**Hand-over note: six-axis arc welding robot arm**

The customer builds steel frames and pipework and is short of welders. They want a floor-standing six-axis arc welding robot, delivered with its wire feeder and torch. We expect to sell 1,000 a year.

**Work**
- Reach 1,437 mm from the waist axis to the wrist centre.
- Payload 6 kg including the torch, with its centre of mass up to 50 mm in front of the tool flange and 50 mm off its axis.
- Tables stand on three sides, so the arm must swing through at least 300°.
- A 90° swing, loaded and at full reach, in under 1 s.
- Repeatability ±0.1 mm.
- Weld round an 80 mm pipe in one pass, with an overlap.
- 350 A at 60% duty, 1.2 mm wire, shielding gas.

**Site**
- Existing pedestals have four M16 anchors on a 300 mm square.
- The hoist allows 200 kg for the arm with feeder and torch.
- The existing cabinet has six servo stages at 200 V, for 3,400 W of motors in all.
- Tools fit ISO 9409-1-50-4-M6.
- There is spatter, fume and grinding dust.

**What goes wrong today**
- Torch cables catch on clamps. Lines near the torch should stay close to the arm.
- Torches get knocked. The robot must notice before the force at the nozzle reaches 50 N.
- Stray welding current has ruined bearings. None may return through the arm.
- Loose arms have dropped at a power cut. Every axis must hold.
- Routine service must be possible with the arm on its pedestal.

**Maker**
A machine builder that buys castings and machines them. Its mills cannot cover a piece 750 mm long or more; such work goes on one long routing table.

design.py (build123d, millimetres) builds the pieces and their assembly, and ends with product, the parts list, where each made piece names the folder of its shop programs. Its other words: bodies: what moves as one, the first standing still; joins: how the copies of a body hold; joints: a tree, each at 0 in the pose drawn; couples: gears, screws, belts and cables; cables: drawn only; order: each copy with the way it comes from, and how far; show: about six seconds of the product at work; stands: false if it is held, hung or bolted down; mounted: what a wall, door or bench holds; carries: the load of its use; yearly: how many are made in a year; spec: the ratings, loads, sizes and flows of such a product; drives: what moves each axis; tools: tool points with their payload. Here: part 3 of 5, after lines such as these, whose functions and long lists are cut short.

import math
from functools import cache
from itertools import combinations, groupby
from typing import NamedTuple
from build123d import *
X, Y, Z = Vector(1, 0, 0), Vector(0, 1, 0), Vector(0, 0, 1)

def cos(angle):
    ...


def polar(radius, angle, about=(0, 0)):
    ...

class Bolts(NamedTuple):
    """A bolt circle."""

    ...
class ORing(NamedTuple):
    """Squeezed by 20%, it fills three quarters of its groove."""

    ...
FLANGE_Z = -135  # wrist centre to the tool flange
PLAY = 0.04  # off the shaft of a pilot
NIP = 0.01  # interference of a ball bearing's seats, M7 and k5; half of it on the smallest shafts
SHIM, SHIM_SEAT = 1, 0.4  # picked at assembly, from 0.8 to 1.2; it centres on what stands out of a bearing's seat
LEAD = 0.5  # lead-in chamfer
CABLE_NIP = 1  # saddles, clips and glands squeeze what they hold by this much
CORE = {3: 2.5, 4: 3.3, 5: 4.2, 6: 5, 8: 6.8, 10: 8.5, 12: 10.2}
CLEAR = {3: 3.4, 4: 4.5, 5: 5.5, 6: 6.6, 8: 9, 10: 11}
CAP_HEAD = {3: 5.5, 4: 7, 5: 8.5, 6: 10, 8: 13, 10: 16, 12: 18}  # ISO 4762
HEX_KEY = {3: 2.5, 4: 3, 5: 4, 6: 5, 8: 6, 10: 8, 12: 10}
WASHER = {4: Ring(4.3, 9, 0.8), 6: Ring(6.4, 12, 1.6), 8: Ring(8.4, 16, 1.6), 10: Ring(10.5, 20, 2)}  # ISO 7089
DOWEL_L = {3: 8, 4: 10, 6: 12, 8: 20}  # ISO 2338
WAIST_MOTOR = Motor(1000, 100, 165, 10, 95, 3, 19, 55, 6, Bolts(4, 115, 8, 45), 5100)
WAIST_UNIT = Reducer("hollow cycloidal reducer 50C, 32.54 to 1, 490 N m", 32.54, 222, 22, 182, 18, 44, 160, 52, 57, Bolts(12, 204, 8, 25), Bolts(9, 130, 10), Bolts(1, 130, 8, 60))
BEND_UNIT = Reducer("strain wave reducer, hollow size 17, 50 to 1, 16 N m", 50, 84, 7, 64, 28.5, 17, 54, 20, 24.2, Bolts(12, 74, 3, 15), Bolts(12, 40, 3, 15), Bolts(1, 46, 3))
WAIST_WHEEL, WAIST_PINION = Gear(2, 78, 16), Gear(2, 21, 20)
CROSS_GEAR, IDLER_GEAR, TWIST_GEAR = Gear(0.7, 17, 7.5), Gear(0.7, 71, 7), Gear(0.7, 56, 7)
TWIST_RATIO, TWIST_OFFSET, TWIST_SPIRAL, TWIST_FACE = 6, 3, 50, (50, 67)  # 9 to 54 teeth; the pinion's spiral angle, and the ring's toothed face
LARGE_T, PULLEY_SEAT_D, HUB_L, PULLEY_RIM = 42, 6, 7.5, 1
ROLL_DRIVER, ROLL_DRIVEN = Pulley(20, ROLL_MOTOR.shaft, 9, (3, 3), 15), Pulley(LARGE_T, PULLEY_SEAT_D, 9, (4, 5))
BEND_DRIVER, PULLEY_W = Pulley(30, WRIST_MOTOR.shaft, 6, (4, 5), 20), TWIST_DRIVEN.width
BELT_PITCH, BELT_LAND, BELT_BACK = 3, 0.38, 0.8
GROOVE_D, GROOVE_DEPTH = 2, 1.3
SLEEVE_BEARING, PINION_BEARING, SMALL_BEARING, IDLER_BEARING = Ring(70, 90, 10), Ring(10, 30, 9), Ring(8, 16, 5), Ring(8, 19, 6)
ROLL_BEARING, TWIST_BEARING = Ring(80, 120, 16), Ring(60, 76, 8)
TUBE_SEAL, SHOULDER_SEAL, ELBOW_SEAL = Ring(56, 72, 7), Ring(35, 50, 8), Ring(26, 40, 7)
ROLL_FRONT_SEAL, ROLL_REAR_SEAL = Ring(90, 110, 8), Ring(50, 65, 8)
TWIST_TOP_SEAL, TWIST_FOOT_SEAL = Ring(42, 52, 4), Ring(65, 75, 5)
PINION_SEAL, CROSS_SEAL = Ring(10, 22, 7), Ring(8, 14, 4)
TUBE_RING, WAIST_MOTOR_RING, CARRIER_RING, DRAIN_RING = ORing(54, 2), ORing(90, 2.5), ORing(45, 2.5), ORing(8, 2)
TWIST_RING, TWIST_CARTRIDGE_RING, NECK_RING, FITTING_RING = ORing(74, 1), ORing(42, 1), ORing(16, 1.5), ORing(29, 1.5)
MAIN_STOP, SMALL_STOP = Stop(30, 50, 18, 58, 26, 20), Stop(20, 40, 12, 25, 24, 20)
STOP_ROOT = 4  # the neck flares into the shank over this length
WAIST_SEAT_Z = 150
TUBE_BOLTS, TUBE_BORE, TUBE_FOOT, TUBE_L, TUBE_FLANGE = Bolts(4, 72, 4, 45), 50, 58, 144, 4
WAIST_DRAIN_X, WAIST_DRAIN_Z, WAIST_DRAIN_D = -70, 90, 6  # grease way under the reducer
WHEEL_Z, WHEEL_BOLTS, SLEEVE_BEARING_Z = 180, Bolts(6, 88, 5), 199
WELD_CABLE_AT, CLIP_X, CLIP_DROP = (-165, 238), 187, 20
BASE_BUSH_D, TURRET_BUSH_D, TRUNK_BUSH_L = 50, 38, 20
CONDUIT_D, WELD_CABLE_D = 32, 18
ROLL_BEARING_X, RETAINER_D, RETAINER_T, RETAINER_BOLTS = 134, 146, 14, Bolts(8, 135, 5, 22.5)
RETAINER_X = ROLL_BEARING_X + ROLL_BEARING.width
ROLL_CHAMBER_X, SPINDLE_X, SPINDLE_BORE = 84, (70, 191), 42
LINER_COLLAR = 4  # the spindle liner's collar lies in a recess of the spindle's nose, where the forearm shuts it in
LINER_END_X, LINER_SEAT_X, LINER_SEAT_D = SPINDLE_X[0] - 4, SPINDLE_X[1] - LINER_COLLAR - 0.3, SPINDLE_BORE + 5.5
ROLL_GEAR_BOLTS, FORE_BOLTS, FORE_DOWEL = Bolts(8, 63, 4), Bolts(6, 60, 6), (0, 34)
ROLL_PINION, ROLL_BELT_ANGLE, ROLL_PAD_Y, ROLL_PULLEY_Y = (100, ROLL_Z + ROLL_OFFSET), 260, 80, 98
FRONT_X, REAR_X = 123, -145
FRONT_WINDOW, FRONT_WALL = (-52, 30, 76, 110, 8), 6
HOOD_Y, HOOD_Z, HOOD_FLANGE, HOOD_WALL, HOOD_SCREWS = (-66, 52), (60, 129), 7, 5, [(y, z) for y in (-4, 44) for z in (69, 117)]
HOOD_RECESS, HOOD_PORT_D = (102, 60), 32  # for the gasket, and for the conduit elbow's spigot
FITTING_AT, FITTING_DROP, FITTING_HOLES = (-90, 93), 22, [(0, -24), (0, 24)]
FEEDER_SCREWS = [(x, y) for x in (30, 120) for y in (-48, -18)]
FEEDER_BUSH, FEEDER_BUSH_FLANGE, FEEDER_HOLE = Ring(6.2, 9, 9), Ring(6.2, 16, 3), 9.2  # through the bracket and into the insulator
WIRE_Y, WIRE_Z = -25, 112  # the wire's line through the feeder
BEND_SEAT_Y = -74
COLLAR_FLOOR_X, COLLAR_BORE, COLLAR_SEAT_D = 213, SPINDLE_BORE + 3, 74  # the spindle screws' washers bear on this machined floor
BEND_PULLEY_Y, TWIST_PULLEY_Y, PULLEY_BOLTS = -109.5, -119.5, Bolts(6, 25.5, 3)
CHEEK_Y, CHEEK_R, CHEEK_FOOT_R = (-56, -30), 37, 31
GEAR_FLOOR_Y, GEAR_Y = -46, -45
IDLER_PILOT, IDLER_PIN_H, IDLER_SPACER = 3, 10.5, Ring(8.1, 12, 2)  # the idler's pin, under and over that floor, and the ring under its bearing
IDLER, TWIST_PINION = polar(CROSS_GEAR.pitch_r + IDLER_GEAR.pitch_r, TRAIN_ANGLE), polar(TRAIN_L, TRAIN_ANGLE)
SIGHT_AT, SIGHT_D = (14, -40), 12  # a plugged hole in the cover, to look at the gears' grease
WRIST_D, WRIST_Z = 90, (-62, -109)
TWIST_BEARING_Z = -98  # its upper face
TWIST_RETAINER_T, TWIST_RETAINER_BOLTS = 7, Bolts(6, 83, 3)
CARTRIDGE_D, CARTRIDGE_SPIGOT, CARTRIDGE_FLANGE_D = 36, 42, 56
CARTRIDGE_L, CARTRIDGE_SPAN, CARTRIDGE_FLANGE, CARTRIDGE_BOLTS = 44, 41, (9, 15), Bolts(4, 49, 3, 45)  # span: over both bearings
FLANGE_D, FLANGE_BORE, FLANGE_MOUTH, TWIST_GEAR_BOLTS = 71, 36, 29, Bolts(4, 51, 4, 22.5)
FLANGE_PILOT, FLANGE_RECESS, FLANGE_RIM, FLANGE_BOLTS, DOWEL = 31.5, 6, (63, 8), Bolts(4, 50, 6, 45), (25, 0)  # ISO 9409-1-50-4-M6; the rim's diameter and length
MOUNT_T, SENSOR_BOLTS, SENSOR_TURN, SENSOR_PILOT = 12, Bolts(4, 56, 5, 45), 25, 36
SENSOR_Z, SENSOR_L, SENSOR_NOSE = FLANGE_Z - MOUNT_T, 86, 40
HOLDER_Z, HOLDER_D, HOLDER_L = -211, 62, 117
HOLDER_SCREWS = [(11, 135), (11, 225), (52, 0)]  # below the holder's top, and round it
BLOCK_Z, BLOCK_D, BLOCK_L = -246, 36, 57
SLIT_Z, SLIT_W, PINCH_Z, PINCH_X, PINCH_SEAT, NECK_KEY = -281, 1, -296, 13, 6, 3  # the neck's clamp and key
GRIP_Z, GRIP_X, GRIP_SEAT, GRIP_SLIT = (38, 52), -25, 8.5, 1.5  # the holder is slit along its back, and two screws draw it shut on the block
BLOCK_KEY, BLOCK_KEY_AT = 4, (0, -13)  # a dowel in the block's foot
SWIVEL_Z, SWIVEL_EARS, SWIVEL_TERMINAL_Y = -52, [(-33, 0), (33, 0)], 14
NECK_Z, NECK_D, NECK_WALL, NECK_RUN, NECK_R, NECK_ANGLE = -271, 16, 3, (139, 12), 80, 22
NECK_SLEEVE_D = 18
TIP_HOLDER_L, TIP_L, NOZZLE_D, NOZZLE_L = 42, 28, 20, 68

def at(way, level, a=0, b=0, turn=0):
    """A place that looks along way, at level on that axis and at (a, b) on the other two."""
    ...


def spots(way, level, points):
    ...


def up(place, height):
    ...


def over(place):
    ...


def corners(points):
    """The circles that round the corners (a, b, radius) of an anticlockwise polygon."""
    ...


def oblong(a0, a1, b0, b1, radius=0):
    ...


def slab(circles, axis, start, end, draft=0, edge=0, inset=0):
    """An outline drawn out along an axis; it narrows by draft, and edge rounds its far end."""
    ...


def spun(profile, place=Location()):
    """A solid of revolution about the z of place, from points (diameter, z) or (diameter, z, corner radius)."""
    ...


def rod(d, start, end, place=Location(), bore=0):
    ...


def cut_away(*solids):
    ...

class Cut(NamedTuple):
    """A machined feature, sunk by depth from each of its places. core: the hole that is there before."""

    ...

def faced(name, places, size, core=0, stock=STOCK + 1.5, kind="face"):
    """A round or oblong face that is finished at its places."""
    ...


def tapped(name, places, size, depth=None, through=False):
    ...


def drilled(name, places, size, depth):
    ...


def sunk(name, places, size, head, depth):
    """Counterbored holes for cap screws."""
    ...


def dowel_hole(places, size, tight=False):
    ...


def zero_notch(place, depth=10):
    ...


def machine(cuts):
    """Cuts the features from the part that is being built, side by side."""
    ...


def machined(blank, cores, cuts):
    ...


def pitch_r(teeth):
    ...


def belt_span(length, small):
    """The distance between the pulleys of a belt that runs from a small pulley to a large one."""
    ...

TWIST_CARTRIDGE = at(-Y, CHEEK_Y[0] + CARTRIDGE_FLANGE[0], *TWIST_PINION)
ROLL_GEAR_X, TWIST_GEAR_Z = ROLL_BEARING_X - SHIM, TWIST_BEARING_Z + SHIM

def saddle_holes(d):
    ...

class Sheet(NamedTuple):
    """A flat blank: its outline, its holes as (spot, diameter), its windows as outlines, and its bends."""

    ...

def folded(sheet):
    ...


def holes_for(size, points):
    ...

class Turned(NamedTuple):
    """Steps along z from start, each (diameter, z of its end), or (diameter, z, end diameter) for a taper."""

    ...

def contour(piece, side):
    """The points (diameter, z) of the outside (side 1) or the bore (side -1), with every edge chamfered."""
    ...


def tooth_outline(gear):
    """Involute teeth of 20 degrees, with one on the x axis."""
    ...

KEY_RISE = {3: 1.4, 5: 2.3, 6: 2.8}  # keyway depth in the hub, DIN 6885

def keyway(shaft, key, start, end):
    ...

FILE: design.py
def turned(piece, cuts=(), gear=None, key=0):
    with BuildPart() as solid:
        add(spun(contour(piece, 1) + contour(piece, -1)[::-1]))
        if piece.groove:
            d, z, wide, inside = piece.groove
            cut_away(rod(d if inside else 2 * d, z - wide / 2, z + wide / 2, bore=0 if inside else d))
        if piece.thread and not piece.thread[4]:
            cut_away(rod(piece.thread[0], *piece.thread[2:4]))
        if gear:
            with BuildPart(mode=Mode.INTERSECT):
                extrude(Plane.XY.offset(piece.start) * tooth_outline(gear), piece.outside[-1][1] - piece.start, dir=Z)
        if key:
            cut_away(keyway(piece.inside[0][0], key, piece.start, piece.outside[-1][1]))
        machine(cuts)
    return solid.part


def radial(z, angle, radius):
    return Rot(0, 0, angle) * at(X, radius, 0, z)


STOP_PIN, ELBOW_STOP_PIN = (Turned(-stop.socket, [(stop.shank - PLAY, -1), (stop.neck + STOP_ROOT, STOP_ROOT - 1, stop.neck), (stop.neck, stop.height)], edge=0.8) for stop in (MAIN_STOP, SMALL_STOP))


def make_stop_pin():
    return turned(STOP_PIN)


def make_elbow_stop_pin():
    return turned(ELBOW_STOP_PIN)


def liner(bore, length, head=LINER_COLLAR):
    """Pressed into a hollow shaft up to its collar, so that the cables rub on no metal; head stays outside the seat."""
    nose = [(bore - 0.6, -LINER_COLLAR)] if head > LINER_COLLAR else []
    return Turned(-head, [*nose, (bore + 5, 0), (bore + 0.09, 30), (bore + 0.09, 34, bore - 0.6), (bore - 0.6, length)], [(bore - 5, length)], 0.8)


TUBE_LINER, SPINDLE_LINER = liner(TUBE_BORE, TUBE_L + TUBE_FLANGE + 2), liner(SPINDLE_BORE, LINER_SEAT_X - LINER_END_X, COLLAR_FLOOR_X + 2 - LINER_SEAT_X)


def make_tube_liner():
    return turned(TUBE_LINER)


def make_spindle_liner():
    return turned(SPINDLE_LINER)


# waist
TUBE_RING_Z = 30
CABLE_TUBE = Turned(-TUBE_FLANGE, [(84, 0), (TUBE_FOOT - PLAY, 19), (TUBE_SEAL.bore - PLAY, TUBE_L)], [(TUBE_BORE, TUBE_L)], 1,
                    groove=(WAIST_UNIT.bore - 2 * TUBE_RING.gland, TUBE_RING_Z, TUBE_RING.room, False))
CABLE_TUBE_CUTS = [drilled("screws", TUBE_BOLTS.on(at(-Z, -TUBE_FLANGE)), CLEAR[4], TUBE_FLANGE)]
WHEEL_WEB = 10
WAIST_WHEEL_BLANK = Turned(0, [(WAIST_WHEEL.tip_d, WAIST_WHEEL.width)], [(SLEEVE_BEARING.bore + 2, WHEEL_WEB), (130, WAIST_WHEEL.width)])
WAIST_WHEEL_CUTS = [drilled("screws", WHEEL_BOLTS.on(at(Z, WHEEL_WEB)), CLEAR[5], WHEEL_WEB)]
PINION_L, PINION_SCREW_Z = 34, 27
WAIST_PINION_BLANK = Turned(0, [(WAIST_PINION.tip_d, WAIST_PINION.width), (35, PINION_L)], [(WAIST_MOTOR.shaft, PINION_L)])
WAIST_PINION_CUTS = [tapped("set screw", [radial(PINION_SCREW_Z, 0, 17.5)], 4, 9, through=True)]


def make_cable_tube():
    return turned(CABLE_TUBE, CABLE_TUBE_CUTS)


def make_waist_wheel():
    return turned(WAIST_WHEEL_BLANK, WAIST_WHEEL_CUTS, WAIST_WHEEL)


def make_waist_pinion():
    return turned(WAIST_PINION_BLANK, WAIST_PINION_CUTS, WAIST_PINION, WAIST_MOTOR.key)


# roll; the ring gear clamps the bearing's inner ring through a shim, which sets the backlash
ROLL_SPINDLE = Turned(SPINDLE_X[0], [(ROLL_REAR_SEAL.bore - PLAY, ROLL_BEARING_X - SHIM_SEAT), (ROLL_BEARING.bore, RETAINER_X), (ROLL_FRONT_SEAL.bore - PLAY, SPINDLE_X[1])],
                      [(SPINDLE_BORE, LINER_SEAT_X), (LINER_SEAT_D, SPINDLE_X[1])], 1)
ROLL_SPINDLE_CUTS = [tapped("forearm screws", FORE_BOLTS.on(at(Z, SPINDLE_X[1])), 6), dowel_hole([at(Z, SPINDLE_X[1], *FORE_DOWEL)], 6, True),
                     tapped("gear screws", ROLL_GEAR_BOLTS.on(at(-Z, ROLL_BEARING_X - SHIM_SEAT)), 4, 12)]
ROLL_RETAINER = Turned(0, [(RETAINER_D - 0.2, RETAINER_T)], [(104, RETAINER_T - ROLL_FRONT_SEAL.width), (ROLL_FRONT_SEAL.outside, RETAINER_T)])
ROLL_RETAINER_CUTS = [drilled("screws", RETAINER_BOLTS.on(at(Z, RETAINER_T)), CLEAR[5], RETAINER_T)]
CAP_END, PINION_SEAL_Z = CARTRIDGE_L + 12, PINION_BEARING.width + 1 + PINION_SEAL.width
PINION_CARTRIDGE = Turned(0, [(CARTRIDGE_SPIGOT - PLAY, CARTRIDGE_FLANGE[0]), (CARTRIDGE_FLANGE_D, CARTRIDGE_FLANGE[1]), (CARTRIDGE_D - PLAY, CARTRIDGE_L)],
                          [(PINION_BEARING.outside - NIP, PINION_BEARING.width), (PINION_SEAL.outside, PINION_SEAL_Z), (19, CARTRIDGE_SPAN - PINION_BEARING.width), (PINION_BEARING.outside - NIP, CARTRIDGE_L)])
PINION_CARTRIDGE_CUTS = [drilled("screws", CARTRIDGE_BOLTS.on(at(-Z, CARTRIDGE_FLANGE[0])), CLEAR[3], CARTRIDGE_FLANGE[1] - CARTRIDGE_FLANGE[0])]
CARTRIDGE_CAP = Turned(CARTRIDGE_SPAN + 0.3, [(PINION_BEARING.outside - 2 * PLAY, CARTRIDGE_L), (CARTRIDGE_D, CAP_END - 2), (28, CAP_END)], [(22, CAP_END - 6), (CORE[6], CAP_END)], 0.4)
CARTRIDGE_CAP_CUTS = [Cut("grease plug", "tap", [at(Z, CAP_END)], 6, 6, CORE[6], True)]


def make_roll_spindle():
    return turned(ROLL_SPINDLE, ROLL_SPINDLE_CUTS)


def make_roll_retainer():
    return turned(ROLL_RETAINER, ROLL_RETAINER_CUTS)


def make_pinion_cartridge():
    return turned(PINION_CARTRIDGE, PINION_CARTRIDGE_CUTS)


def make_cartridge_cap():
    return turned(CARTRIDGE_CAP, CARTRIDGE_CAP_CUTS)


# wrist
def pulley_d(teeth):
    return 2 * (pitch_r(teeth) - BELT_LAND)


def grooves(teeth):
    return Bolts(teeth, pulley_d(teeth) - 2 * GROOVE_DEPTH + GROOVE_D, GROOVE_D)


WAVE_BORE = 19
BEND_RIM_D, CROSS_SEAL_Z = 44, -2

# the outer flange is turned on the pulley; the inner one is a disc, which the pulley's screws clamp to the wave generator
BEND_PULLEY = Turned(CROSS_SEAL_Z - CROSS_SEAL.width, [(WAVE_BORE - PLAY, PULLEY_RIM), (pulley_d(LARGE_T), PULLEY_W - PULLEY_RIM), (BEND_RIM_D, PULLEY_W)],
                     [(CROSS_SEAL.outside, CROSS_SEAL_Z), (12, PULLEY_W - SMALL_BEARING.width), (SMALL_BEARING.outside - NIP, PULLEY_W)], 0.3)
BEND_PULLEY_CUTS = [*sunk("screws", PULLEY_BOLTS.on(at(Z, PULLEY_W)), 3, 3.2, PULLEY_W - PULLEY_RIM),
                    Cut("tip relief", "counterbore", Bolts(LARGE_T, pulley_d(LARGE_T) + 1, 2.5).on(at(-Z, PULLEY_RIM)), 2.5, PULLEY_W - 2 * PULLEY_RIM),
                    Cut("belt grooves", "counterbore", grooves(LARGE_T).on(at(-Z, PULLEY_RIM)), GROOVE_D, PULLEY_W - 2 * PULLEY_RIM)]
PULLEY_FLANGE = Sheet(PULLEY_RIM, [(0, 0, BEND_RIM_D / 2)], [((0, 0), WAVE_BORE + 0.3), *holes_for(3, PULLEY_BOLTS.spots())])
CROSS_Y = GEAR_Y + CROSS_GEAR.width
CROSS_STEP = CROSS_Y - TWIST_PULLEY_Y
CROSS_L, JOURNAL_D = CROSS_STEP + PULLEY_W + 0.5, SMALL_BEARING.bore + NIP / 2
CROSS_SHAFT = Turned(0, [(CROSS_GEAR.tip_d, CROSS_GEAR.width), (10, CROSS_GEAR.width + 2), (JOURNAL_D, CROSS_GEAR.width + 8), (SMALL_BEARING.bore - 0.1, CROSS_STEP - 18),
                         (JOURNAL_D, CROSS_STEP), (PULLEY_SEAT_D - 0.02, CROSS_L)], edge=0.3)
CROSS_SHAFT_CUTS = [Cut("flat for the set screw", "counterbore", [radial(CROSS_L - 5, 0, PULLEY_SEAT_D / 2)], 5, 0.5)]
IDLER_BLANK = Turned(0, [(IDLER_GEAR.tip_d, IDLER_GEAR.width)], [(16.5, IDLER_GEAR.width - IDLER_BEARING.width), (IDLER_BEARING.outside - NIP, IDLER_GEAR.width)], 0.3)
# one screw clamps the bearing under this hollow pin, which lifts out with the idler and frees the wrist's screws under them
IDLER_PIN = Turned(0.3 - IDLER_PILOT, [(IDLER_BEARING.bore - 0.01, IDLER_SPACER.width + IDLER_BEARING.width), (IDLER_SPACER.outside - 1, IDLER_PIN_H)], [(CLEAR[4], IDLER_PIN_H)], 0.3)
TWIST_WHEEL_Z = GEAR_Y + TWIST_GEAR.width - CHEEK_Y[0] - CARTRIDGE_FLANGE[0]
TWIST_WHEEL_L = TWIST_WHEEL_Z - SHIM
TWIST_KEY = 3
TWIST_WHEEL_BLANK = Turned(-2.5, [(17, 0), (TWIST_GEAR.tip_d, TWIST_GEAR.width), (17, TWIST_WHEEL_L)], [(PINION_BEARING.bore, TWIST_WHEEL_L)], 0.3)
TWIST_FOOT_Z = TWIST_BEARING_Z - TWIST_BEARING.width
TOOL_FLANGE = Turned(FLANGE_Z, [(FLANGE_RIM[0], FLANGE_Z + FLANGE_RIM[1]), (FLANGE_D, WRIST_Z[1] - TWIST_RETAINER_T - 1), (TWIST_FOOT_SEAL.bore, TWIST_FOOT_Z), (TWIST_BEARING.bore, TWIST_BEARING_Z + SHIM_SEAT), (TWIST_TOP_SEAL.bore - PLAY, WRIST_Z[0] + 1)],
                     [(FLANGE_PILOT, FLANGE_Z + FLANGE_RECESS), (FLANGE_MOUTH, FLANGE_Z + 20), (FLANGE_BORE, WRIST_Z[0] + 1)])
TOOL_FLANGE_CUTS = [*sunk("gear screws", TWIST_GEAR_BOLTS.on(at(-Z, FLANGE_Z)), 4, 4.5, TWIST_GEAR_Z - FLANGE_Z), tapped("tool screws", FLANGE_BOLTS.on(at(-Z, FLANGE_Z)), 6, 12),
                    dowel_hole([at(-Z, FLANGE_Z, *DOWEL)], 6, True), zero_notch(at(-Z, FLANGE_Z + FLANGE_RIM[1], FLANGE_D / 2 + 0.5), 18 - FLANGE_RIM[1])]
TWIST_RING_Z = -1.4  # in the spigot, where it seals whatever the gap under the flange
TWIST_RETAINER = Turned(WRIST_Z[1] - TWIST_FOOT_Z, [(TWIST_BEARING.outside - PLAY, 0), (WRIST_D, TWIST_RETAINER_T)],
                        [(70, TWIST_RETAINER_T - TWIST_FOOT_SEAL.width), (TWIST_FOOT_SEAL.outside, TWIST_RETAINER_T)], 0.3,
                        (TWIST_BEARING.outside - 2 * TWIST_RING.gland, TWIST_RING_Z, TWIST_RING.room, False))
TWIST_RETAINER_CUTS = [drilled("screws", TWIST_RETAINER_BOLTS.on(at(Z, TWIST_RETAINER_T)), CLEAR[3], TWIST_RETAINER_T)]


def make_bend_pulley():
    return turned(BEND_PULLEY, BEND_PULLEY_CUTS)


def make_pulley_flange():
    return folded(PULLEY_FLANGE)


def make_cross_shaft():
    return turned(CROSS_SHAFT, CROSS_SHAFT_CUTS, CROSS_GEAR)


def make_idler():
    return turned(IDLER_BLANK, gear=IDLER_GEAR)


def make_idler_pin():
    return turned(IDLER_PIN)


def make_twist_wheel():
    return turned(TWIST_WHEEL_BLANK, gear=TWIST_GEAR, key=TWIST_KEY)


def make_tool_flange():
    return turned(TOOL_FLANGE, TOOL_FLANGE_CUTS)


def make_twist_retainer():
    return turned(TWIST_RETAINER, TWIST_RETAINER_CUTS)


# torch
MOUNT_SINK, MOUNT_SPIGOT = 6.5, 2.5
TORCH_MOUNT = Turned(-MOUNT_SPIGOT, [(FLANGE_PILOT - PLAY, 0), (70, MOUNT_T)], [(26, MOUNT_T - 2), (SENSOR_PILOT, MOUNT_T)])
TORCH_MOUNT_CUTS = [*sunk("flange screws", FLANGE_BOLTS.on(at(Z, MOUNT_T)), 6, MOUNT_SINK, MOUNT_T), tapped("sensor screws", SENSOR_BOLTS.on(at(Z, MOUNT_T, turn=SENSOR_TURN)), 5, MOUNT_T, through=True),
                    Cut("dowel", "ream", [at(Z, MOUNT_T, *DOWEL)], 6.1, MOUNT_T, through=True)]
HOLDER_SEATS = [radial(z, angle, HOLDER_D / 2 - 1) for z, angle in HOLDER_SCREWS]
PINCH_SCREWS = [at(Y, PINCH_SEAT, x, BLOCK_Z - PINCH_Z) for x in (-PINCH_X, PINCH_X)]
NECK_KEY_SEAT = radial(BLOCK_Z - NECK_Z + 2, 180, BLOCK_D / 2)
GRIP_HEADS, GRIP_NUTS = ([at(Y * side, GRIP_SEAT * side, GRIP_X, z) for z in GRIP_Z] for side in (1, -1))
BLOCK_KEY_SEAT, HOLDER_FLOOR = at(Z, BLOCK_L, *BLOCK_KEY_AT), HOLDER_Z - BLOCK_Z + BLOCK_L
TORCH_HOLDER = Turned(0, [(HOLDER_D, 61), (46, 106), (46, HOLDER_L, 36)], [(SENSOR_NOSE, HOLDER_Z - SENSOR_Z + SENSOR_L + 1), (BLOCK_D, HOLDER_FLOOR), (NECK_SLEEVE_D + 0.5, HOLDER_L)], 1)
TORCH_HOLDER_CUTS = [Cut("flutes", "counterbore", Bolts(8, HOLDER_D + 8, 12, 22.5).on(at(-Z, 0)), 12, 44),
                     Cut("screw seats", "counterbore", [up(place, 1) for place in HOLDER_SEATS], 10, 1), drilled("screws", HOLDER_SEATS, CLEAR[5], 16),
                     Cut("ways to the clamp screws", "counterbore", [Pos(0, 0, HOLDER_Z - BLOCK_Z) * up(place, 17) for place in PINCH_SCREWS], 8, 17.5),
                     faced("grip screw seats", GRIP_HEADS + GRIP_NUTS, 12, stock=17, kind="counterbore"), drilled("grip screws", GRIP_HEADS, CLEAR[4], 2 * GRIP_SEAT),
                     Cut("key", "ream", [at(Z, HOLDER_L, *BLOCK_KEY_AT)], BLOCK_KEY + 0.02, HOLDER_L - HOLDER_FLOOR, through=True),
                     Cut("slit", "slit", [at(Y, GRIP_SLIT / 2, -6, HOLDER_L / 2, 180)], HOLDER_L + 2, GRIP_SLIT)]
POWER_BLOCK = Turned(0, [(BLOCK_D - PLAY, BLOCK_L)], [(CORE[10], BLOCK_Z - NECK_Z), (NECK_D + 0.03, BLOCK_L)],
                     groove=(NECK_D + 2 * NECK_RING.gland, BLOCK_Z - NECK_Z + 7, NECK_RING.room, True))
POWER_BLOCK_CUTS = [Cut("cable end", "tap", [at(-Z, 0)], 10, 15, CORE[10]), tapped("holder screw", [radial(HOLDER_SCREWS[2][0] + BLOCK_Z - HOLDER_Z, 0, BLOCK_D / 2)], 5, 9.5),
                    Cut("key pin", "ream", [NECK_KEY_SEAT], NECK_KEY - 0.02, (BLOCK_D - NECK_D) / 2 + 1, through=True), dowel_hole([BLOCK_KEY_SEAT], BLOCK_KEY, True),
                    Cut("clamp screw heads", "counterbore", [up(place, 10) for place in PINCH_SCREWS], 8, 10), Cut("clamp screws", "counterbore", PINCH_SCREWS, CLEAR[4], PINCH_SEAT),
                    tapped("clamp screws", PINCH_SCREWS, 4, 21, through=True), Cut("slit", "slit", [at(Y, SLIT_W / 2, 0, BLOCK_Z - SLIT_Z, -90)], BLOCK_D + 2, SLIT_W)]
NECK_SLOT, NECK_SLOT_Z = NECK_KEY + 0.03, NECK_Z - 4
NECK_LEAD, NECK_RAMP = 0.8, 30  # a chamfer on the tube's ends and a ramp at each end of the slot's floor lead it through the O-ring
NECK_CUTS = [Cut("slot for the key pin", "slit", [at(Y, NECK_SLOT / 2, 0, NECK_SLOT_Z, -90)], NECK_D + 2, NECK_SLOT),
             *[Cut("ramp for the O-ring", "slit", [at(Y, NECK_SLOT / 2, side * (NECK_D / 2 - NECK_LEAD), NECK_SLOT_Z, side * (90 - NECK_RAMP) - 90)], NECK_D + 2, NECK_SLOT) for side in (-1, 1)]]
BUSH_L, BUSH_COLLAR, BUSH_BORE, BUSH_D = 14, 3, 12, 16  # the nozzle's insulator, M12 x 1 inside and M16 x 1 outside
TIP_HOLDER = Turned(-10, [(NECK_D - 2 * NECK_WALL - 0.1, 0), (BUSH_BORE, BUSH_L), (10.5, TIP_HOLDER_L)], [(CORE[6], TIP_HOLDER_L)], 0.3, thread=(BUSH_BORE, 1, BUSH_L, 0, True))
TIP_HOLDER_CUTS = [Cut("contact tip", "tap", [at(Z, TIP_HOLDER_L)], 6, 10, CORE[6]), drilled("gas ports", [radial(20, 0, 5.5), radial(24, 90, 5.5)], 2.5, 11)]
NOZZLE = Turned(0, [(NOZZLE_D, NOZZLE_L - 20), (NOZZLE_D, NOZZLE_L, 18)], [(BUSH_D - 1, NOZZLE_L)], 0.3, thread=(BUSH_D, 1, 0, BUSH_L, False))


def make_torch_mount():
    return turned(TORCH_MOUNT, TORCH_MOUNT_CUTS)


def make_torch_holder():
    return turned(TORCH_HOLDER, TORCH_HOLDER_CUTS)


def make_power_block():
    return turned(POWER_BLOCK, POWER_BLOCK_CUTS)


def neck_tube(d, bore, top):
    with BuildPart() as neck:
        with BuildLine(Plane.XZ):
            first = Line((0, top), (0, NECK_Z - NECK_RUN[0]))
            bow = TangentArc(first @ 1, polar(NECK_R, 180 + NECK_ANGLE, (NECK_R, NECK_Z - NECK_RUN[0])), tangent=first % 1)
            Line(bow @ 1, bow @ 1 + (bow % 1) * NECK_RUN[1])
        with BuildSketch(Plane.XY.offset(top)):
            Circle(d / 2)
            Circle(bore / 2, mode=Mode.SUBTRACT)
        sweep()
    return neck.part


def make_torch_neck():
    with BuildPart() as neck:
        add(neck_tube(NECK_D, NECK_D - 2 * NECK_WALL, NECK_Z))
        chamfer([end.outer_wire().edge() for end in neck.faces().filter_by(GeomType.PLANE)], NECK_LEAD)
        machine(NECK_CUTS)
    return neck.part


def make_tip_holder():
    return turned(TIP_HOLDER, TIP_HOLDER_CUTS)


def make_nozzle():
    return turned(NOZZLE)


# ================================================================ bought: fasteners, bearings, seals
def hexagon(flats, start, end):
    return slab([(*polar(flats / 2 / cos(30), 60 * k), 0) for k in range(6)], Z, start, end)


@cache
def make_screw(standard, d, length):
    """ISO 4762 cap screw, ISO 7380 button screw or ISO 4026 set screw."""
    shank = [(0, -length), (d - 0.7, -length), (d, 0.35 - length), (d, 0)]
    head, top, key = {"ISO4762": ([(CAP_HEAD[d], 0), (CAP_HEAD[d], 0.9 * d), (CAP_HEAD[d] - 0.2 * d, d)], d, HEX_KEY[d]),
                      "ISO7380": ([(1.9 * d, 0), (1.9 * d, 0.1 * d), (1.5 * d, 0.38 * d, 0.6 * d), (0.85 * d, 0.55 * d)], 0.55 * d, 0.62 * d),
                      "ISO4026": ([], 0, d / 2)}[standard]
    return machined(spun(shank + head + [(0, top)]), [hexagon(key, top - 0.4 * d, top)], [])


def make_nut(d, flats, height):
    return machined(hexagon(flats, 0, height), [rod(d, 0, height)], [])


def make_lock_nut():
    """ISO 10511 M4."""
    with BuildPart() as nut:
        add(make_nut(4, 7, 3.2))
        add(spun([(4, 3.2), (6.6, 3.2), (5.6, 5), (4, 5)]))
    return nut.part


def make_bearing_ring(size, outer, share=0.32):
    """One ring of a rolling bearing; the rolling elements are drawn as a rib on the outer one."""
    w, c, between = size.width, 0.3, size.bore + share * (size.outside - size.bore)
    race = [(between, 0.3 * w), (between - 0.3 * w, 0.5 * w), (between, 0.7 * w)]
    if not outer:
        return spun([(size.bore, w - c), (size.bore, c), (size.bore + 2 * c, 0), (between, 0), *race, (between, w), (size.bore + 2 * c, w)])
    land = size.outside + size.bore - between
    inside = [(d + 0.06, z) for d, z in ((between, 0.4), *race, (between, w - 0.4))]
    return spun([(size.outside, w - c), (size.outside, c), (size.outside - 2 * c, 0), (land, 0), (land, 0.4), *inside, (land, w - 0.4), (land, w), (size.outside - 2 * c, w)])


def make_lip_seal(size):
    section = [(0.9, 0), (1, 0.1), (1, 0.9), (0.9, 1), (0.75, 1), (0.75, 0.3), (0.35, 0.3), (0.4, 0.9), (0.2, 0.9), (0, 0.7), (0.2, 0.3), (0.2, 0)]
    return spun([(size.bore + a * (size.outside - size.bore), b * size.width) for a, b in section])


GROOVE_Z = -8  # O-ring on a reducer's pilot


def pilot_ring(unit):
    return ORing(unit.body_d - 4, 2.5)


def make_o_ring(size):
    with BuildPart() as ring:
        Torus((size.bore + size.cord) / 2, size.cord / 2)
    return ring.part


def make_grease_nipple():
    with BuildPart() as nipple:
        add(spun([(0, -5.5), (6, -5.5), (6, 1), (4.5, 5), (6.5, 7.5, 1), (4.5, 10), (0, 10)]))
        add(hexagon(7, 0, 3))
    return nipple.part


def make_eye_bolt():
    with BuildPart() as eye:
        add(spun([(0, -17), (10, -17), (10, 0), (25, 0), (25, 4), (14, 8), (0, 8)]))
        with Locations(at(Y, 0, 0, 24)):
            Torus(17.5, 5)
    return eye.part


def make_ring(size):
    return rod(size.outside, 0, size.width, bore=size.bore)


def make_dowel(size):
    return turned(Turned(0, [(size, DOWEL_L[size])], edge=size / 10))


def make_hex_bolt():
    """ISO 4017 M8 x 16."""
    with BuildPart() as bolt:
        add([hexagon(13, 0, 5.3), rod(8, -16, 0)])
    return bolt.part


def make_shoulder_bush():
    with BuildPart() as bush:
        add([make_ring(FEEDER_BUSH_FLANGE), Pos(0, 0, -FEEDER_BUSH.width) * make_ring(FEEDER_BUSH)])
    return bush.part


# ================================================================ bought: motors, reducers, belts
def motor_levels(motor):
    """Where the brake and the encoder begin."""
    return -round(0.6 * motor.length), -round(0.82 * motor.length)


def motor_shell(motor, start, end):
    half, groove = motor.frame / 2, CAP_HEAD[motor.bolts.size] / 2 + 1
    with BuildPart() as shell:
        add(slab(oblong(-half, half, -half, half), Z, start, end))
        cut_away(*[slab([(*polar(motor.bolts.circle / 2, a), groove), (*polar(motor.frame, a), groove + 0.3 * motor.frame)], Z, start, end) for a in (45, 135, 225, 315)])
    return shell.part


def plug(motor, encoder=False):
    """The middle of a motor's plug, and its size. Small motors have an outlet there, with one flying lead for power, brake and encoder."""
    size = 9 if motor.frame < 60 else 16 if encoder else 22
    return Pos(motor.frame / 2 + size / 2, 0, -0.91 * motor.length if encoder else -0.58 * motor.length), size


def plug_body(motor, encoder=False):
    place, size = plug(motor, encoder)
    return place * slab(oblong(-size / 2 - 0.08 * motor.frame, size / 2, -size / 2, size / 2, 2), Y, -size / 2, size / 2)


def make_motor_stator(motor):
    half, (brake, encoder) = motor.frame / 2, motor_levels(motor)
    with BuildPart() as stator:
        add(slab(oblong(-half, half, -half, half, 0.08 * motor.frame), Z, 0, -motor.flange))
        add(motor_shell(motor, -motor.flange, brake))
        add(turned(Turned(-1, [(motor.pilot - PLAY, motor.pilot_l)])))
        if motor.key:
            add(plug_body(motor))
            cut_away(motor_shell(motor, brake, encoder))
        cut_away(rod(half + 1, brake + motor.flange, -2 * motor.flange), rod(motor.shaft + 0.06, brake, motor.pilot_l))
        machine([drilled("screws", motor.bolts.on(Location()), CLEAR[motor.bolts.size], motor.flange)])
    return stator.part


def make_motor_brake(motor):
    brake, encoder = motor_levels(motor)
    coil = rod(0.72 * motor.frame, encoder + 5, brake - 12, bore=0.45 * motor.frame)
    return machined(motor_shell(motor, brake, encoder), [rod(0.72 * motor.frame, brake - 12, brake - 4), coil, rod(motor.shaft + 0.06, encoder, brake)], [])


def make_motor_encoder(motor):
    top = motor_levels(motor)[1]
    with BuildPart() as encoder:
        add(spun([(0, top), (0.94 * motor.frame, top), (0.92 * motor.frame, -motor.length, 0.07 * motor.frame), (0, -motor.length)]))
        add(plug_body(motor, True))
        cut_away(rod(0.7 * motor.frame, top, 6 - motor.length))
    return encoder.part


def shaft_key(shaft, key, start, end):
    return slab([(0, start + key / 2, key / 2 - 0.01), (0, end - key / 2, key / 2 - 0.01)], X, 0, shaft / 2 + KEY_RISE[key] - 0.3)


def shaft_flat(shaft, start, end):
    return slab(oblong(shaft / 2 - 0.5, shaft, -shaft, shaft), Z, start, end)


def make_motor_rotor(motor):
    """Shaft with key or flat, magnets, brake disc and code disc."""
    brake, encoder = motor_levels(motor)
    with BuildPart() as rotor:
        add(turned(Turned(encoder - 10, [(motor.shaft - 0.02, motor.shaft_l)])))
        add([rod(motor.frame / 2, brake + motor.flange + 0.1, -2 * motor.flange - 0.1), rod(0.66 * motor.frame, brake - 8, brake - 4.2), rod(0.5 * motor.frame, encoder - 7, encoder - 6)])
        if motor.key:
            add(shaft_key(motor.shaft, motor.key, 0.3 * motor.shaft_l, motor.shaft_l - 3))
            cut_away(rod(motor.key, motor.shaft_l - 17, motor.shaft_l))
        else:
            cut_away(shaft_flat(motor.shaft, 9, motor.shaft_l))
    return rotor.part


def reducer_race(unit, play=0):
    """The line between case and output: two angular contact rows, with the gearing between them."""
    d, third = unit.out_d + play, (unit.front + unit.back) / 4
    return [(d, -unit.back), (d, third - unit.back - 4), (d - 8, third - unit.back), (d - 8, unit.front - third), (d, unit.front - third + 4), (d, unit.front)]


def make_reducer_case(unit):
    body, ring = unit.body_d - PLAY, pilot_ring(unit)
    outside = contour(Turned(-unit.back, [(body, 0), (unit.flange_d, unit.flange), (body, unit.front)]), 1)
    groove = rod(unit.body_d, GROOVE_Z - ring.room / 2, GROOVE_Z + ring.room / 2, bore=ring.bore)
    holes = drilled("screws", unit.case_bolts.on(at(Z, unit.flange)), CLEAR[unit.case_bolts.size], unit.flange)
    return machined(spun(outside + reducer_race(unit, 0.1)[::-1]), [groove], [holes])


def output_threads(unit):
    return tapped("output screws", unit.out_bolts.on(at(Z, unit.out_z)), unit.out_bolts.size, 2.5 * unit.out_bolts.size, through=True)


def make_reducer_output(unit, pockets=()):
    face = [(unit.out_d - PLAY, unit.front), (unit.out_d - PLAY, unit.out_z - LEAD), (unit.out_d - 2 * LEAD, unit.out_z), (unit.bore, unit.out_z), (unit.bore, -unit.back)]
    return machined(spun(reducer_race(unit, -PLAY)[:-1] + face[1:]), pockets, [output_threads(unit), dowel_hole(unit.dowel.on(at(Z, unit.out_z)), unit.dowel.size, True)])


SLEEVE_Z, SLEEVE_FLANGE = WAIST_SEAT_Z - 10, 8
SLEEVE_THREADS = tapped("wheel screws", WHEEL_BOLTS.on(at(Z, WHEEL_Z)), 5, SLEEVE_FLANGE, through=True)


def make_waist_carrier():
    return make_reducer_output(WAIST_UNIT, [rod(SLEEVE_BEARING.bore + 0.1, -WAIST_UNIT.back, WAIST_SEAT_Z - SLEEVE_Z + 0.1), rod(WAIST_DRAIN_D, -WAIST_UNIT.back, WAIST_UNIT.out_z, Pos(WAIST_DRAIN_X, 0))])


def make_waist_sleeve():
    top, d = SLEEVE_BEARING_Z + SLEEVE_BEARING.width, SLEEVE_BEARING.bore
    return turned(Turned(SLEEVE_Z, [(d, WHEEL_Z - SLEEVE_FLANGE), (100, WHEEL_Z), (d + 2 - PLAY, SLEEVE_BEARING_Z), (d + NIP, top)], [(58, top)], 0.3), [SLEEVE_THREADS])


SHOULDER_INPUT_L, ELBOW_INPUT_L = 76, 66


def make_input_gear(motor, seal, length):
    start = motor.pilot_l + 1
    with BuildPart() as gear:
        add(turned(Turned(start, [(seal.bore, motor.shaft_l + 3), (motor.shaft, length)], [(motor.shaft, motor.shaft_l), (CLEAR[motor.key], length)])))
        cut_away(keyway(motor.shaft, motor.key, start, motor.shaft_l))
    return gear.part


WAVE_Z = BEND_PULLEY_Y - BEND_SEAT_Y
WAVE_THREADS = tapped("pulley screws", PULLEY_BOLTS.on(at(-Z, WAVE_Z)), 3, 5.5, through=True)


def make_wave_generator():
    cam = [(BEND_UNIT.bore - 0.1, -14), (36, -8), (BEND_UNIT.bore - 0.1, BEND_UNIT.out_z - 1)]
    return turned(Turned(WAVE_Z, [(32, -BEND_UNIT.back - 0.5), *cam], [(WAVE_BORE, BEND_UNIT.out_z - 1)], 0.3), [WAVE_THREADS])


def make_bend_output():
    return make_reducer_output(BEND_UNIT, [rod(36.2, -14.1, -7.9)])


ROLL_GEAR_WEB = 10
TWIST_GEAR_THREADS = tapped("flange screws", TWIST_GEAR_BOLTS.on(at(-Z, TWIST_GEAR_Z)), 4, 10, through=True)


def make_roll_ring_gear():
    back, face, bore = ROLL_GEAR_X, ROLL_PINION[0] + 8.4, ROLL_REAR_SEAL.bore
    body = spun([(bore + 1, back), (92, back), (92, face), (72, face - 0.8), (72, back - ROLL_GEAR_WEB), (bore, back - ROLL_GEAR_WEB), (bore, back - LEAD)])
    return machined(body, [], [drilled("screws", ROLL_GEAR_BOLTS.on(at(Z, back)), CLEAR[4], ROLL_GEAR_WEB)])


def twist_cone(ring_d):
    """The pitch diameter of the twist pinion where it meets this diameter of its ring gear."""
    return ring_d / TWIST_RATIO * cos(TWIST_SPIRAL - math.degrees(math.asin(2 * TWIST_OFFSET / ring_d))) / cos(TWIST_SPIRAL)


def make_twist_ring_gear():
    back, bore = TWIST_GEAR_Z, TWIST_TOP_SEAL.bore
    toe, heel = [(d, TWIST_PINION[1] - twist_cone(d) / 2 - 0.4) for d in TWIST_FACE]
    return machined(spun([(bore + 1, back), (heel[0], back), heel, toe, (toe[0] - 2, heel[1] - 4), (bore, heel[1] - 4), (bore, back + LEAD)]), [], [TWIST_GEAR_THREADS])


PINION_NUT_H, PINION_THREAD = 5, 6


def make_roll_pinion():
    shaft = Turned(-PINION_THREAD - ROLL_DRIVEN.width, [(PULLEY_SEAT_D - 0.02, -PINION_THREAD), (PINION_BEARING.bore, CARTRIDGE_SPAN + SHIM), (14, 50.5), (16, 62, 14)], edge=0.3)
    return machined(turned(shaft), [shaft_flat(PULLEY_SEAT_D, shaft.start, -PINION_THREAD - 1)], [])


def make_twist_pinion():
    toe, heel = [TWIST_CARTRIDGE.position.Y + math.sqrt(d**2 / 4 - TWIST_OFFSET**2) for d in TWIST_FACE]
    shoulder = TWIST_WHEEL_BLANK.start - TWIST_WHEEL_Z
    with BuildPart() as pinion:
        add(turned(Turned(toe, [(twist_cone(TWIST_FACE[0]), heel, twist_cone(TWIST_FACE[1])), (12.8, shoulder), (PINION_BEARING.bore, CARTRIDGE_SPAN + PINION_THREAD)], edge=0.3)))
        add(shaft_key(PINION_BEARING.bore, TWIST_KEY, shoulder + 0.2, -SHIM - 0.3))
    return pinion.part


def pulley_threads(size):
    d, z = (size.hub, -HUB_L / 2) if size.hub else (pulley_d(size.teeth), size.width / 2)
    return tapped("set screws", [radial(z, angle, d / 2) for angle in (0, 90)], size.screw[0], (d - size.bore) / 2 + 0.8, through=True)


def make_pulley(size):
    start = -HUB_L if size.hub else 0
    with BuildPart() as pulley:
        with BuildSketch():
            Circle(pulley_d(size.teeth) / 2)
            with Locations(*grooves(size.teeth).spots()):
                Circle(GROOVE_D / 2, mode=Mode.SUBTRACT)
        extrude(amount=size.width)
        add([rod(pulley_d(size.teeth) + 4, z, z + PULLEY_RIM) for z in (0, size.width - PULLEY_RIM)])
        if size.hub:
            add(rod(size.hub, start, 0))
        cut_away(spun([(0, start), *contour(Turned(start, [], [(size.bore, size.width)], 0.3), -1), (0, size.width)]))
        machine([pulley_threads(size)])
    return pulley.part


def make_belt(length, driver):
    """From the large pulley along x to the small one; the teeth are left off."""
    line = [(0, 0, pitch_r(LARGE_T)), (belt_span(length, driver.teeth), 0, pitch_r(driver.teeth))]
    edges = (driver.width - driver.belt) / 2, (driver.width + driver.belt) / 2
    return machined(slab(line, Z, *edges, inset=-BELT_BACK), [slab(line, Z, *edges, inset=BELT_LAND)], [])


# ================================================================ bought: electrics and cable fittings
STRAP_T = 1.2


def make_saddle(d):
    """It is lower than what it holds."""
    holes, arch = saddle_holes(d), d / 2 - CABLE_NIP
    with BuildPart() as saddle:
        add(slab(oblong(-7, 7, holes[0][1] - 6, holes[1][1] + 6, 3), Z, 0, STRAP_T))
        add(slab([(-d / 2 - STRAP_T, 0, 0), (d / 2 + STRAP_T, 0, 0), (0, arch, d / 2 + STRAP_T)], X, -7, 7))
        cut_away(slab([(-d / 2, -1, 0), (d / 2, -1, 0), (0, arch, d / 2)], X, -8, 8))
        machine([drilled("screws", spots(Z, STRAP_T, holes), CLEAR[4], STRAP_T)])
    return saddle.part


def make_trunk_bush(d, ways):
    half = TRUNK_BUSH_L / 2
    return machined(spun([(0, -half), (d, -half, 1), (d, half, 1), (0, half)]), [rod(way, -half, half, Pos(x, y)) for x, y, way in ways], [])


CLIP_W, CLIP_T, CLIP_BORE = 14, 2, WELD_CABLE_D - CABLE_NIP
CLIP_EYE = at(X, 0, -CLIP_DROP, CLIP_BORE / 2 + CLIP_T)


def make_cable_clip():
    """Band, lining and the two tabs are drawn as one."""
    with BuildPart() as clip:
        add(slab([(-CLIP_W / 2, -CLIP_DROP, 0), (CLIP_W / 2, -CLIP_DROP, 0), (0, 0, CLIP_W / 2)], Z, 0, CLIP_T))
        add(rod(CLIP_BORE + 2 * CLIP_T - 0.2, -CLIP_W / 2, CLIP_W / 2, CLIP_EYE))
        cut_away(rod(CLIP_BORE + 0.1, -CLIP_W, CLIP_W, CLIP_EYE), rod(CLEAR[5], 0, CLIP_T))
    return clip.part


def make_grommet(ways, hole, wall):
    lip = hole + 6
    body = spun([(0, 4), (lip, 4, 2), (lip, 0), (hole, 0), (hole, -wall), (hole + 2.5, -wall), (hole, -wall - 3), (0, -wall - 3)])
    return machined(body, [rod(d, -wall - 3, 4, Pos(x, y)) for x, y, d in ways], [])


def make_sight_plug():
    return spun([(0, -4), (SIGHT_D, -4, 1), (SIGHT_D, 0), (SIGHT_D + 5, 0), (SIGHT_D + 5, 1.5, 1), (SIGHT_D - 3, 1.5), (SIGHT_D - 3, -2), (0, -2)])


def make_panel_socket(thread, head, length, tail):
    """A socket, lamp or union with a collar on z = 0 and its thread through the panel; contacts and bore are left off."""
    return spun([(0, -tail), (thread, -tail), (thread, 0), (head, 0), (head, 3, 0.8), (head - 5, 3), (head - 5, length, 3), (0, length)])


STAR_T = 0.6  # toothed washer
RING_TERMINAL_BARE_HOLE = 5.3  # hole in the palm
RING_TERMINAL_BARE_B = 8.5  # palm width
RING_TERMINAL_BARE_T = 1.7  # palm thickness
RING_TERMINAL_BARE_L = 20  # length overall
RING_TERMINAL_BARE_TUBE = 4.8  # tube diameter
RING_TERMINAL_BARE_INNER = 3.1  # tube bore
RING_TERMINAL_BARE_BARREL = 7  # tube length for the crimp


def make_ring_terminal_bare_lug():
    end = RING_TERMINAL_BARE_L - RING_TERMINAL_BARE_B / 2
    with BuildPart() as lug:
        with BuildSketch():
            Circle(RING_TERMINAL_BARE_B / 2)
            with Locations((RING_TERMINAL_BARE_B / 4, 0)):
                Rectangle(RING_TERMINAL_BARE_B / 2 + 0.2, RING_TERMINAL_BARE_B)
            Circle(RING_TERMINAL_BARE_HOLE / 2, mode=Mode.SUBTRACT)
        extrude(amount=RING_TERMINAL_BARE_T)
        with BuildSketch(Plane.YZ.offset(RING_TERMINAL_BARE_B / 2)):  # the flat palm opens into the tube
            with Locations((0, RING_TERMINAL_BARE_T / 2)):
                RectangleRounded(RING_TERMINAL_BARE_B, RING_TERMINAL_BARE_T, 0.2 * RING_TERMINAL_BARE_T)
        with BuildSketch(Plane.YZ.offset(end - RING_TERMINAL_BARE_BARREL)):
            with Locations((0, RING_TERMINAL_BARE_TUBE / 2)):
                RectangleRounded(RING_TERMINAL_BARE_TUBE, RING_TERMINAL_BARE_TUBE, RING_TERMINAL_BARE_TUBE / 2 - 0.02)  # as good as round
        loft()
        with BuildSketch(Plane.YZ.offset(end - RING_TERMINAL_BARE_BARREL)):
            with Locations((0, RING_TERMINAL_BARE_TUBE / 2)):
                Circle(RING_TERMINAL_BARE_TUBE / 2)
        extrude(amount=RING_TERMINAL_BARE_BARREL)
        with BuildSketch(Plane.YZ.offset(end)):
            with Locations((0, RING_TERMINAL_BARE_TUBE / 2)):
                Circle(RING_TERMINAL_BARE_INNER / 2)
        extrude(amount=-RING_TERMINAL_BARE_BARREL, mode=Mode.SUBTRACT)
        with Locations((end - RING_TERMINAL_BARE_BARREL + 1.3, 0, RING_TERMINAL_BARE_TUBE)):
            Cylinder(0.8, RING_TERMINAL_BARE_TUBE, mode=Mode.SUBTRACT)  # to see that the wire is home
    return lug.part


FITTING, FITTING_BORE, FITTING_SHOULDER, FITTING_SPIGOT = 40, 25, HOOD_Y[0] - FITTING_AT[0], 11
SPOUT, SPOUT_L = Location((0, 0, -FITTING_DROP), (0, 240, 0)), 30  # leans outward, so that the conduit clears the upper arm at every angle of the elbow
CONDUIT_END, FITTING_AXIS = 11, at(X, 0, 0, -FITTING_DROP)
FITTING_GROOVE = up(FITTING_AXIS, FITTING_SHOULDER + 5)
FITTING_THREADS = tapped("screws", spots(Z, 0, FITTING_HOLES), 4, 8, through=True)


def make_conduit_elbow():
    """A gland in the spout grips and seals the conduit; its leads leave along x, through a spigot with an O-ring. Drawn as one piece."""
    end, grip = FITTING_SHOULDER + FITTING_SPIGOT, CONDUIT_D - CABLE_NIP
    with BuildPart() as fitting:
        add(slab([(*hole, 5) for hole in FITTING_HOLES], Z, 0, -8))
        add(slab(oblong(-12, FITTING_SHOULDER, -FITTING / 2 - 0.5, FITTING / 2 + 0.5, 2), Z, 0, -FITTING - 2, edge=1.5))
        add(spun([(0, 0), (FITTING - 2, 0), (FITTING - 2, SPOUT_L - 11), (FITTING + 2, SPOUT_L - 11), (FITTING + 2, SPOUT_L, 3), (0, SPOUT_L)], SPOUT))
        add(spun([(0, 0), (HOOD_PORT_D - 0.2, 0), (HOOD_PORT_D - 0.2, end, 0.8), (0, end)], FITTING_AXIS))
        cut_away(spun([(0, -4), (FITTING_BORE + 1, -4), (FITTING_BORE + 1, CONDUIT_END), (CONDUIT_D + 0.5, CONDUIT_END), (CONDUIT_D + 0.5, SPOUT_L - 9), (grip, SPOUT_L - 8),
                       (grip, SPOUT_L - 2), (CONDUIT_D + 1, SPOUT_L), (0, SPOUT_L)], SPOUT),
                 spun([(0, -4), (FITTING_BORE, -4), (FITTING_BORE, end - 4), (FITTING_BORE + 3, end), (0, end)], FITTING_AXIS),
                 rod(HOOD_PORT_D, -FITTING_RING.room / 2, FITTING_RING.room / 2, FITTING_GROOVE, HOOD_PORT_D - 2 * FITTING_RING.gland))
        machine([FITTING_THREADS])
    return fitting.part


def make_edge_grommet():
    """A U-shaped strip, pushed over the edge of the elbow's front window."""
    window, inner = oblong(*FRONT_WINDOW), FRONT_X - FRONT_WALL
    with BuildPart() as strip:
        add(slab(window, X, inner - 0.8, FRONT_X + 0.8, inset=-2.5))
        cut_away(slab(window, X, inner, FRONT_X, inset=-3))
        add(slab(window, X, inner, FRONT_X))
        cut_away(slab(window, X, inner - 1, FRONT_X + 1, inset=1.5))
    return strip.part


def make_lugged_case(length, width, height, holes, size):
    """A battery pack or plug block with a lug at each end."""
    with BuildPart() as case:
        add(slab([(*hole, size + 1) for hole in holes], Z, 0, 3))
        add(slab(oblong(-length / 2, length / 2, -width / 2, width / 2, 3), Z, 0, height, edge=2))
        machine([drilled("screws", spots(Z, 3, holes), CLEAR[size], 3)])
    return case.part


# ================================================================ bought: wire feeder, shock sensor, contact tip
FEEDER_THREADS = tapped("screws", spots(-Z, 0, FEEDER_SCREWS), 6, 12, through=True)
INLET_SEAT, ADAPTER_SEAT, VALVE_SEAT = at(-X, -8, WIRE_Y, WIRE_Z), at(X, 148, WIRE_Y, WIRE_Z), at(-X, -8, -34, 76)
FEEDER_PORTS = tapped("ports", [INLET_SEAT, VALVE_SEAT], 10, 12, through=True)
ADAPTER_BOLTS, ADAPTER_FLANGE, LUG_T, BARREL_AT, BARREL_H = Bolts(2, 40, 5, 45), 4, 3, (0, 17), 26
ADAPTER_THREADS = tapped("adapter screws", ADAPTER_BOLTS.on(ADAPTER_SEAT), 5, 12, through=True)

# on the adapter's terminal block: the welding cable's bolt, the torch cable's socket and the gas nipple that feeds it
LUG_SEAT, CABLE_SOCKET, GAS_NIPPLE = at(-X, -5, -48, 36), Location((0, -88, 34), (22, 0, 0)), at(-Y, -114, 0, 19)
LUG_THREADS = tapped("cable lug", [LUG_SEAT], 8, 10, through=True)
KNOBS, KNOB_STUD, SPIGOT = spots(Z, 170, [(-14, -46), (141, -46)]), 10, [(0, -10), (10, -10), (10, 0)]
ADAPTER_L, BOOT_L, INLET_L = 42, 79, 115
FEEDER_TOP, FEEDER_BACK_Y = 139, (-14, -4)
FEEDER_MOTOR_SEAT, FEEDER_MOTOR_BOLTS = at(Y, FEEDER_BACK_Y[1], 70, 76), Bolts(3, 70, 4)
FEEDER_MOTOR_SCREWS = FEEDER_MOTOR_BOLTS.on(up(over(FEEDER_MOTOR_SEAT), FEEDER_BACK_Y[1] - FEEDER_BACK_Y[0]))
FEEDER_MOTOR_THREADS = tapped("screws", FEEDER_MOTOR_BOLTS.on(at(-Z, 0)), 4)
CASE_SCREWS, GAS_BLOCK_SCREWS = [(12, 129), (128, 129)], [(9, 20), (27, 20)]
CASE_THREADS, GAS_BLOCK_THREADS = (tapped("screws", spots(Y, FEEDER_BACK_Y[0], points), 4, 12) for points in (CASE_SCREWS, GAS_BLOCK_SCREWS))


def make_feeder_frame():
    with BuildPart() as frame:
        add(slab(oblong(0, 142, -58, FEEDER_BACK_Y[1], 3), Z, 0, 12))
        add(slab(oblong(2, 140, 0, FEEDER_TOP), Y, *FEEDER_BACK_Y))
        add([slab(oblong(x0, x1, -56, FEEDER_BACK_Y[1], 2), Z, 62, FEEDER_TOP) for x0, x1 in ((-8, 4), (136, 148))])
        add(slab(oblong(-20, 148, -54, FEEDER_BACK_Y[1], 4), Z, FEEDER_TOP, FEEDER_TOP + 7, edge=2))  # pressure arms
        add([spun([(0, -30), (8, -30), (8, -14), (13, -12), (13, 0), (6, 0), (6, KNOB_STUD), (0, KNOB_STUD)], knob) for knob in KNOBS])
        machine([FEEDER_THREADS, FEEDER_PORTS, ADAPTER_THREADS, drilled("adapter", [ADAPTER_SEAT], 10.1, 12),
                 drilled("screws", spots(Y, FEEDER_BACK_Y[1], CASE_SCREWS + GAS_BLOCK_SCREWS), CLEAR[4], 10), *sunk("motor screws", FEEDER_MOTOR_SCREWS, 4, 5, 10)])
    return frame.part


def make_feeder_cover():
    with BuildPart() as cover:
        add(slab(corners([(38, 12, 3), (82, 12, 3), (88, 62, 3), (136, 62, 3), (136, FEEDER_TOP, 3), (4, FEEDER_TOP, 3), (4, 60, 3), (38, 60, 3)]), Y, FEEDER_BACK_Y[0], -60, edge=2))
        add(slab(corners([(8, 66, 3), (132, 66, 3), (132, 104, 3), (52, 104, 3), (46, 122, 3), (8, 122, 3)]), Y, -60, -64, edge=2))
        machine([CASE_THREADS])
    return cover.part


def make_feeder_gas_block():
    ports = [drilled("ports", spots(-Y, -64, [(10, 22), (28, 22), (12, 44), (28, 48)]), 8, 6)]
    return machined(slab(oblong(0, 37, 12, 58, 3), Y, FEEDER_BACK_Y[0], -64, edge=2), [], [*ports, GAS_BLOCK_THREADS])


def make_torch_adapter():
    with BuildPart() as adapter:
        add(spun([*SPIGOT, (26, 0), (26, 12), (20, 12), (20, 18), (28, 18), (28, ADAPTER_L, 2), (10, ADAPTER_L), (10, ADAPTER_L + 15, 1), (0, ADAPTER_L + 15)]))
        ears = [(*spot, 6) for spot in ADAPTER_BOLTS.spots()]
        add(slab([ears[0], (0, 0, 14), ears[1], (0, 0, 14)], Z, 0, ADAPTER_FLANGE))
        add(slab([(-94, 18, 9), (-8, 32, 6), (-48, 36, 11)], X, -5, 5))
        add([rod(22, -20, 0, CABLE_SOCKET), rod(6, -14, 0, GAS_NIPPLE)])
        cut_away(rod(2, SPIGOT[0][1], ADAPTER_L + 15), rod(6, -18, 0, CABLE_SOCKET), rod(3.5, -32, 0, GAS_NIPPLE))
        machine([LUG_THREADS, drilled("screws", ADAPTER_BOLTS.on(at(Z, ADAPTER_FLANGE)), CLEAR[5], ADAPTER_FLANGE)])
    return adapter.part


def make_cable_lug():
    with BuildPart() as lug:
        add([slab([(0, 0, 10), (*BARREL_AT, 8.5)], Z, 0, LUG_T), rod(16, 0, BARREL_H, Pos(BARREL_AT))])
        cut_away(rod(WASHER[8].bore, 0, LUG_T), rod(11.5, 8, BARREL_H, Pos(BARREL_AT)))
    return lug.part


def make_feeder_knob():
    flutes = [rod(5, 0, 22, Pos(spot)) for spot in Bolts(10, 27, 5).spots()]
    return machined(spun([(0, 14), (6, 14), (6, 0), (25, 0, 2), (25, 22, 3), (0, 22)]), flutes, [])


def make_feeder_motor():
    return machined(spun([(0, 0), (106, 0), (106, 22, 6), (48, 24), (48, 36, 4), (0, 36)]), [], [FEEDER_MOTOR_THREADS])


def make_wire_inlet():
    return machined(spun([*SPIGOT, (38, 0), (38, 62), (32, INLET_L, 5), (0, INLET_L)]), [rod(2, SPIGOT[0][1], INLET_L)], [])


def make_liner_boot():
    return spun([(9.8, 0), (17, 0), (12, BOOT_L, 0.5), (10.2, BOOT_L), (10.2, 20), (9.8, 16)])


def make_gas_valve():
    return spun([*SPIGOT, (24, 0), (24, 62, 3), (0, 62)])


SENSOR_FLANGE = 6
SENSOR_THREADS = tapped("holder screws", [radial(SENSOR_Z - HOLDER_Z + z, angle - SENSOR_TURN, SENSOR_NOSE / 2) for z, angle in HOLDER_SCREWS[:2]], 5, 7, through=True)


def make_shock_sensor():
    """Its nose tilts against springs when the torch strikes; drawn as one piece."""
    with BuildPart() as sensor:
        add(turned(Turned(-1.5, [(SENSOR_PILOT - PLAY, 0), (68, SENSOR_FLANGE), (45, SENSOR_Z - HOLDER_Z), (SENSOR_NOSE - 0.1, SENSOR_L)])))
        add([slab(oblong(-a, a, -b, b, 4), Z, SENSOR_FLANGE, 43, edge=2) for a, b in ((30, 10), (10, 30))])  # spring towers
        cut_away(rod(28, -2, SENSOR_L))
        machine([SENSOR_THREADS, drilled("screws", SENSOR_BOLTS.on(at(Z, SENSOR_FLANGE)), CLEAR[5], SENSOR_FLANGE)])
    return sensor.part


STEM_D, STEM_TOP_Z, CABLE_END_THREAD = 18, WRIST_Z[0] - 8, 12


def make_torch_swivel():
    """The half that stays with the wrist: the liner enters on the axis, the torch cable beside it. Its brushes, seals and slip rings are left off."""
    top = WRIST_Z[0]
    ears = [(*ear, 5) for ear in SWIVEL_EARS]
    with BuildPart() as swivel:
        add([slab([ears[0], (0, 0, 24), ears[1], (0, 0, 24)], Z, top, top + 3), rod(46, top, SWIVEL_Z)])
        cut_away(rod(44, top, top + 2))
        add(rod(FLANGE_BORE - 2, TWIST_FOOT_Z, SWIVEL_Z))
        cut_away(rod(STEM_D + 0.1, TWIST_FOOT_Z, STEM_TOP_Z + 0.1), rod(6, STEM_TOP_Z, SWIVEL_Z))
        cut_away(rod(4, SWIVEL_Z - 6.5, SWIVEL_Z, Pos(0, SWIVEL_TERMINAL_Y)), rod(3, 0, SWIVEL_TERMINAL_Y, at(Y, 0, 0, SWIVEL_Z - 4.5)))  # gas way
        machine([drilled("screws", spots(Z, top + 3, SWIVEL_EARS), CLEAR[3], 3)])
    return swivel.part


def make_cable_end():
    """The half that turns with the tool: a sheathed, pliant stem for current, gas, liner and the sensor's pair."""
    with BuildPart() as end:
        add([hexagon(19, BLOCK_Z, BLOCK_Z + 6), rod(STEM_D, BLOCK_Z + 6, STEM_TOP_Z), rod(10, BLOCK_Z - CABLE_END_THREAD, BLOCK_Z)])
        cut_away(rod(6, BLOCK_Z - CABLE_END_THREAD, STEM_TOP_Z))
    return end.part


def make_neck_sleeve():
    return neck_tube(NECK_SLEEVE_D, NECK_D, BLOCK_Z - BLOCK_L)
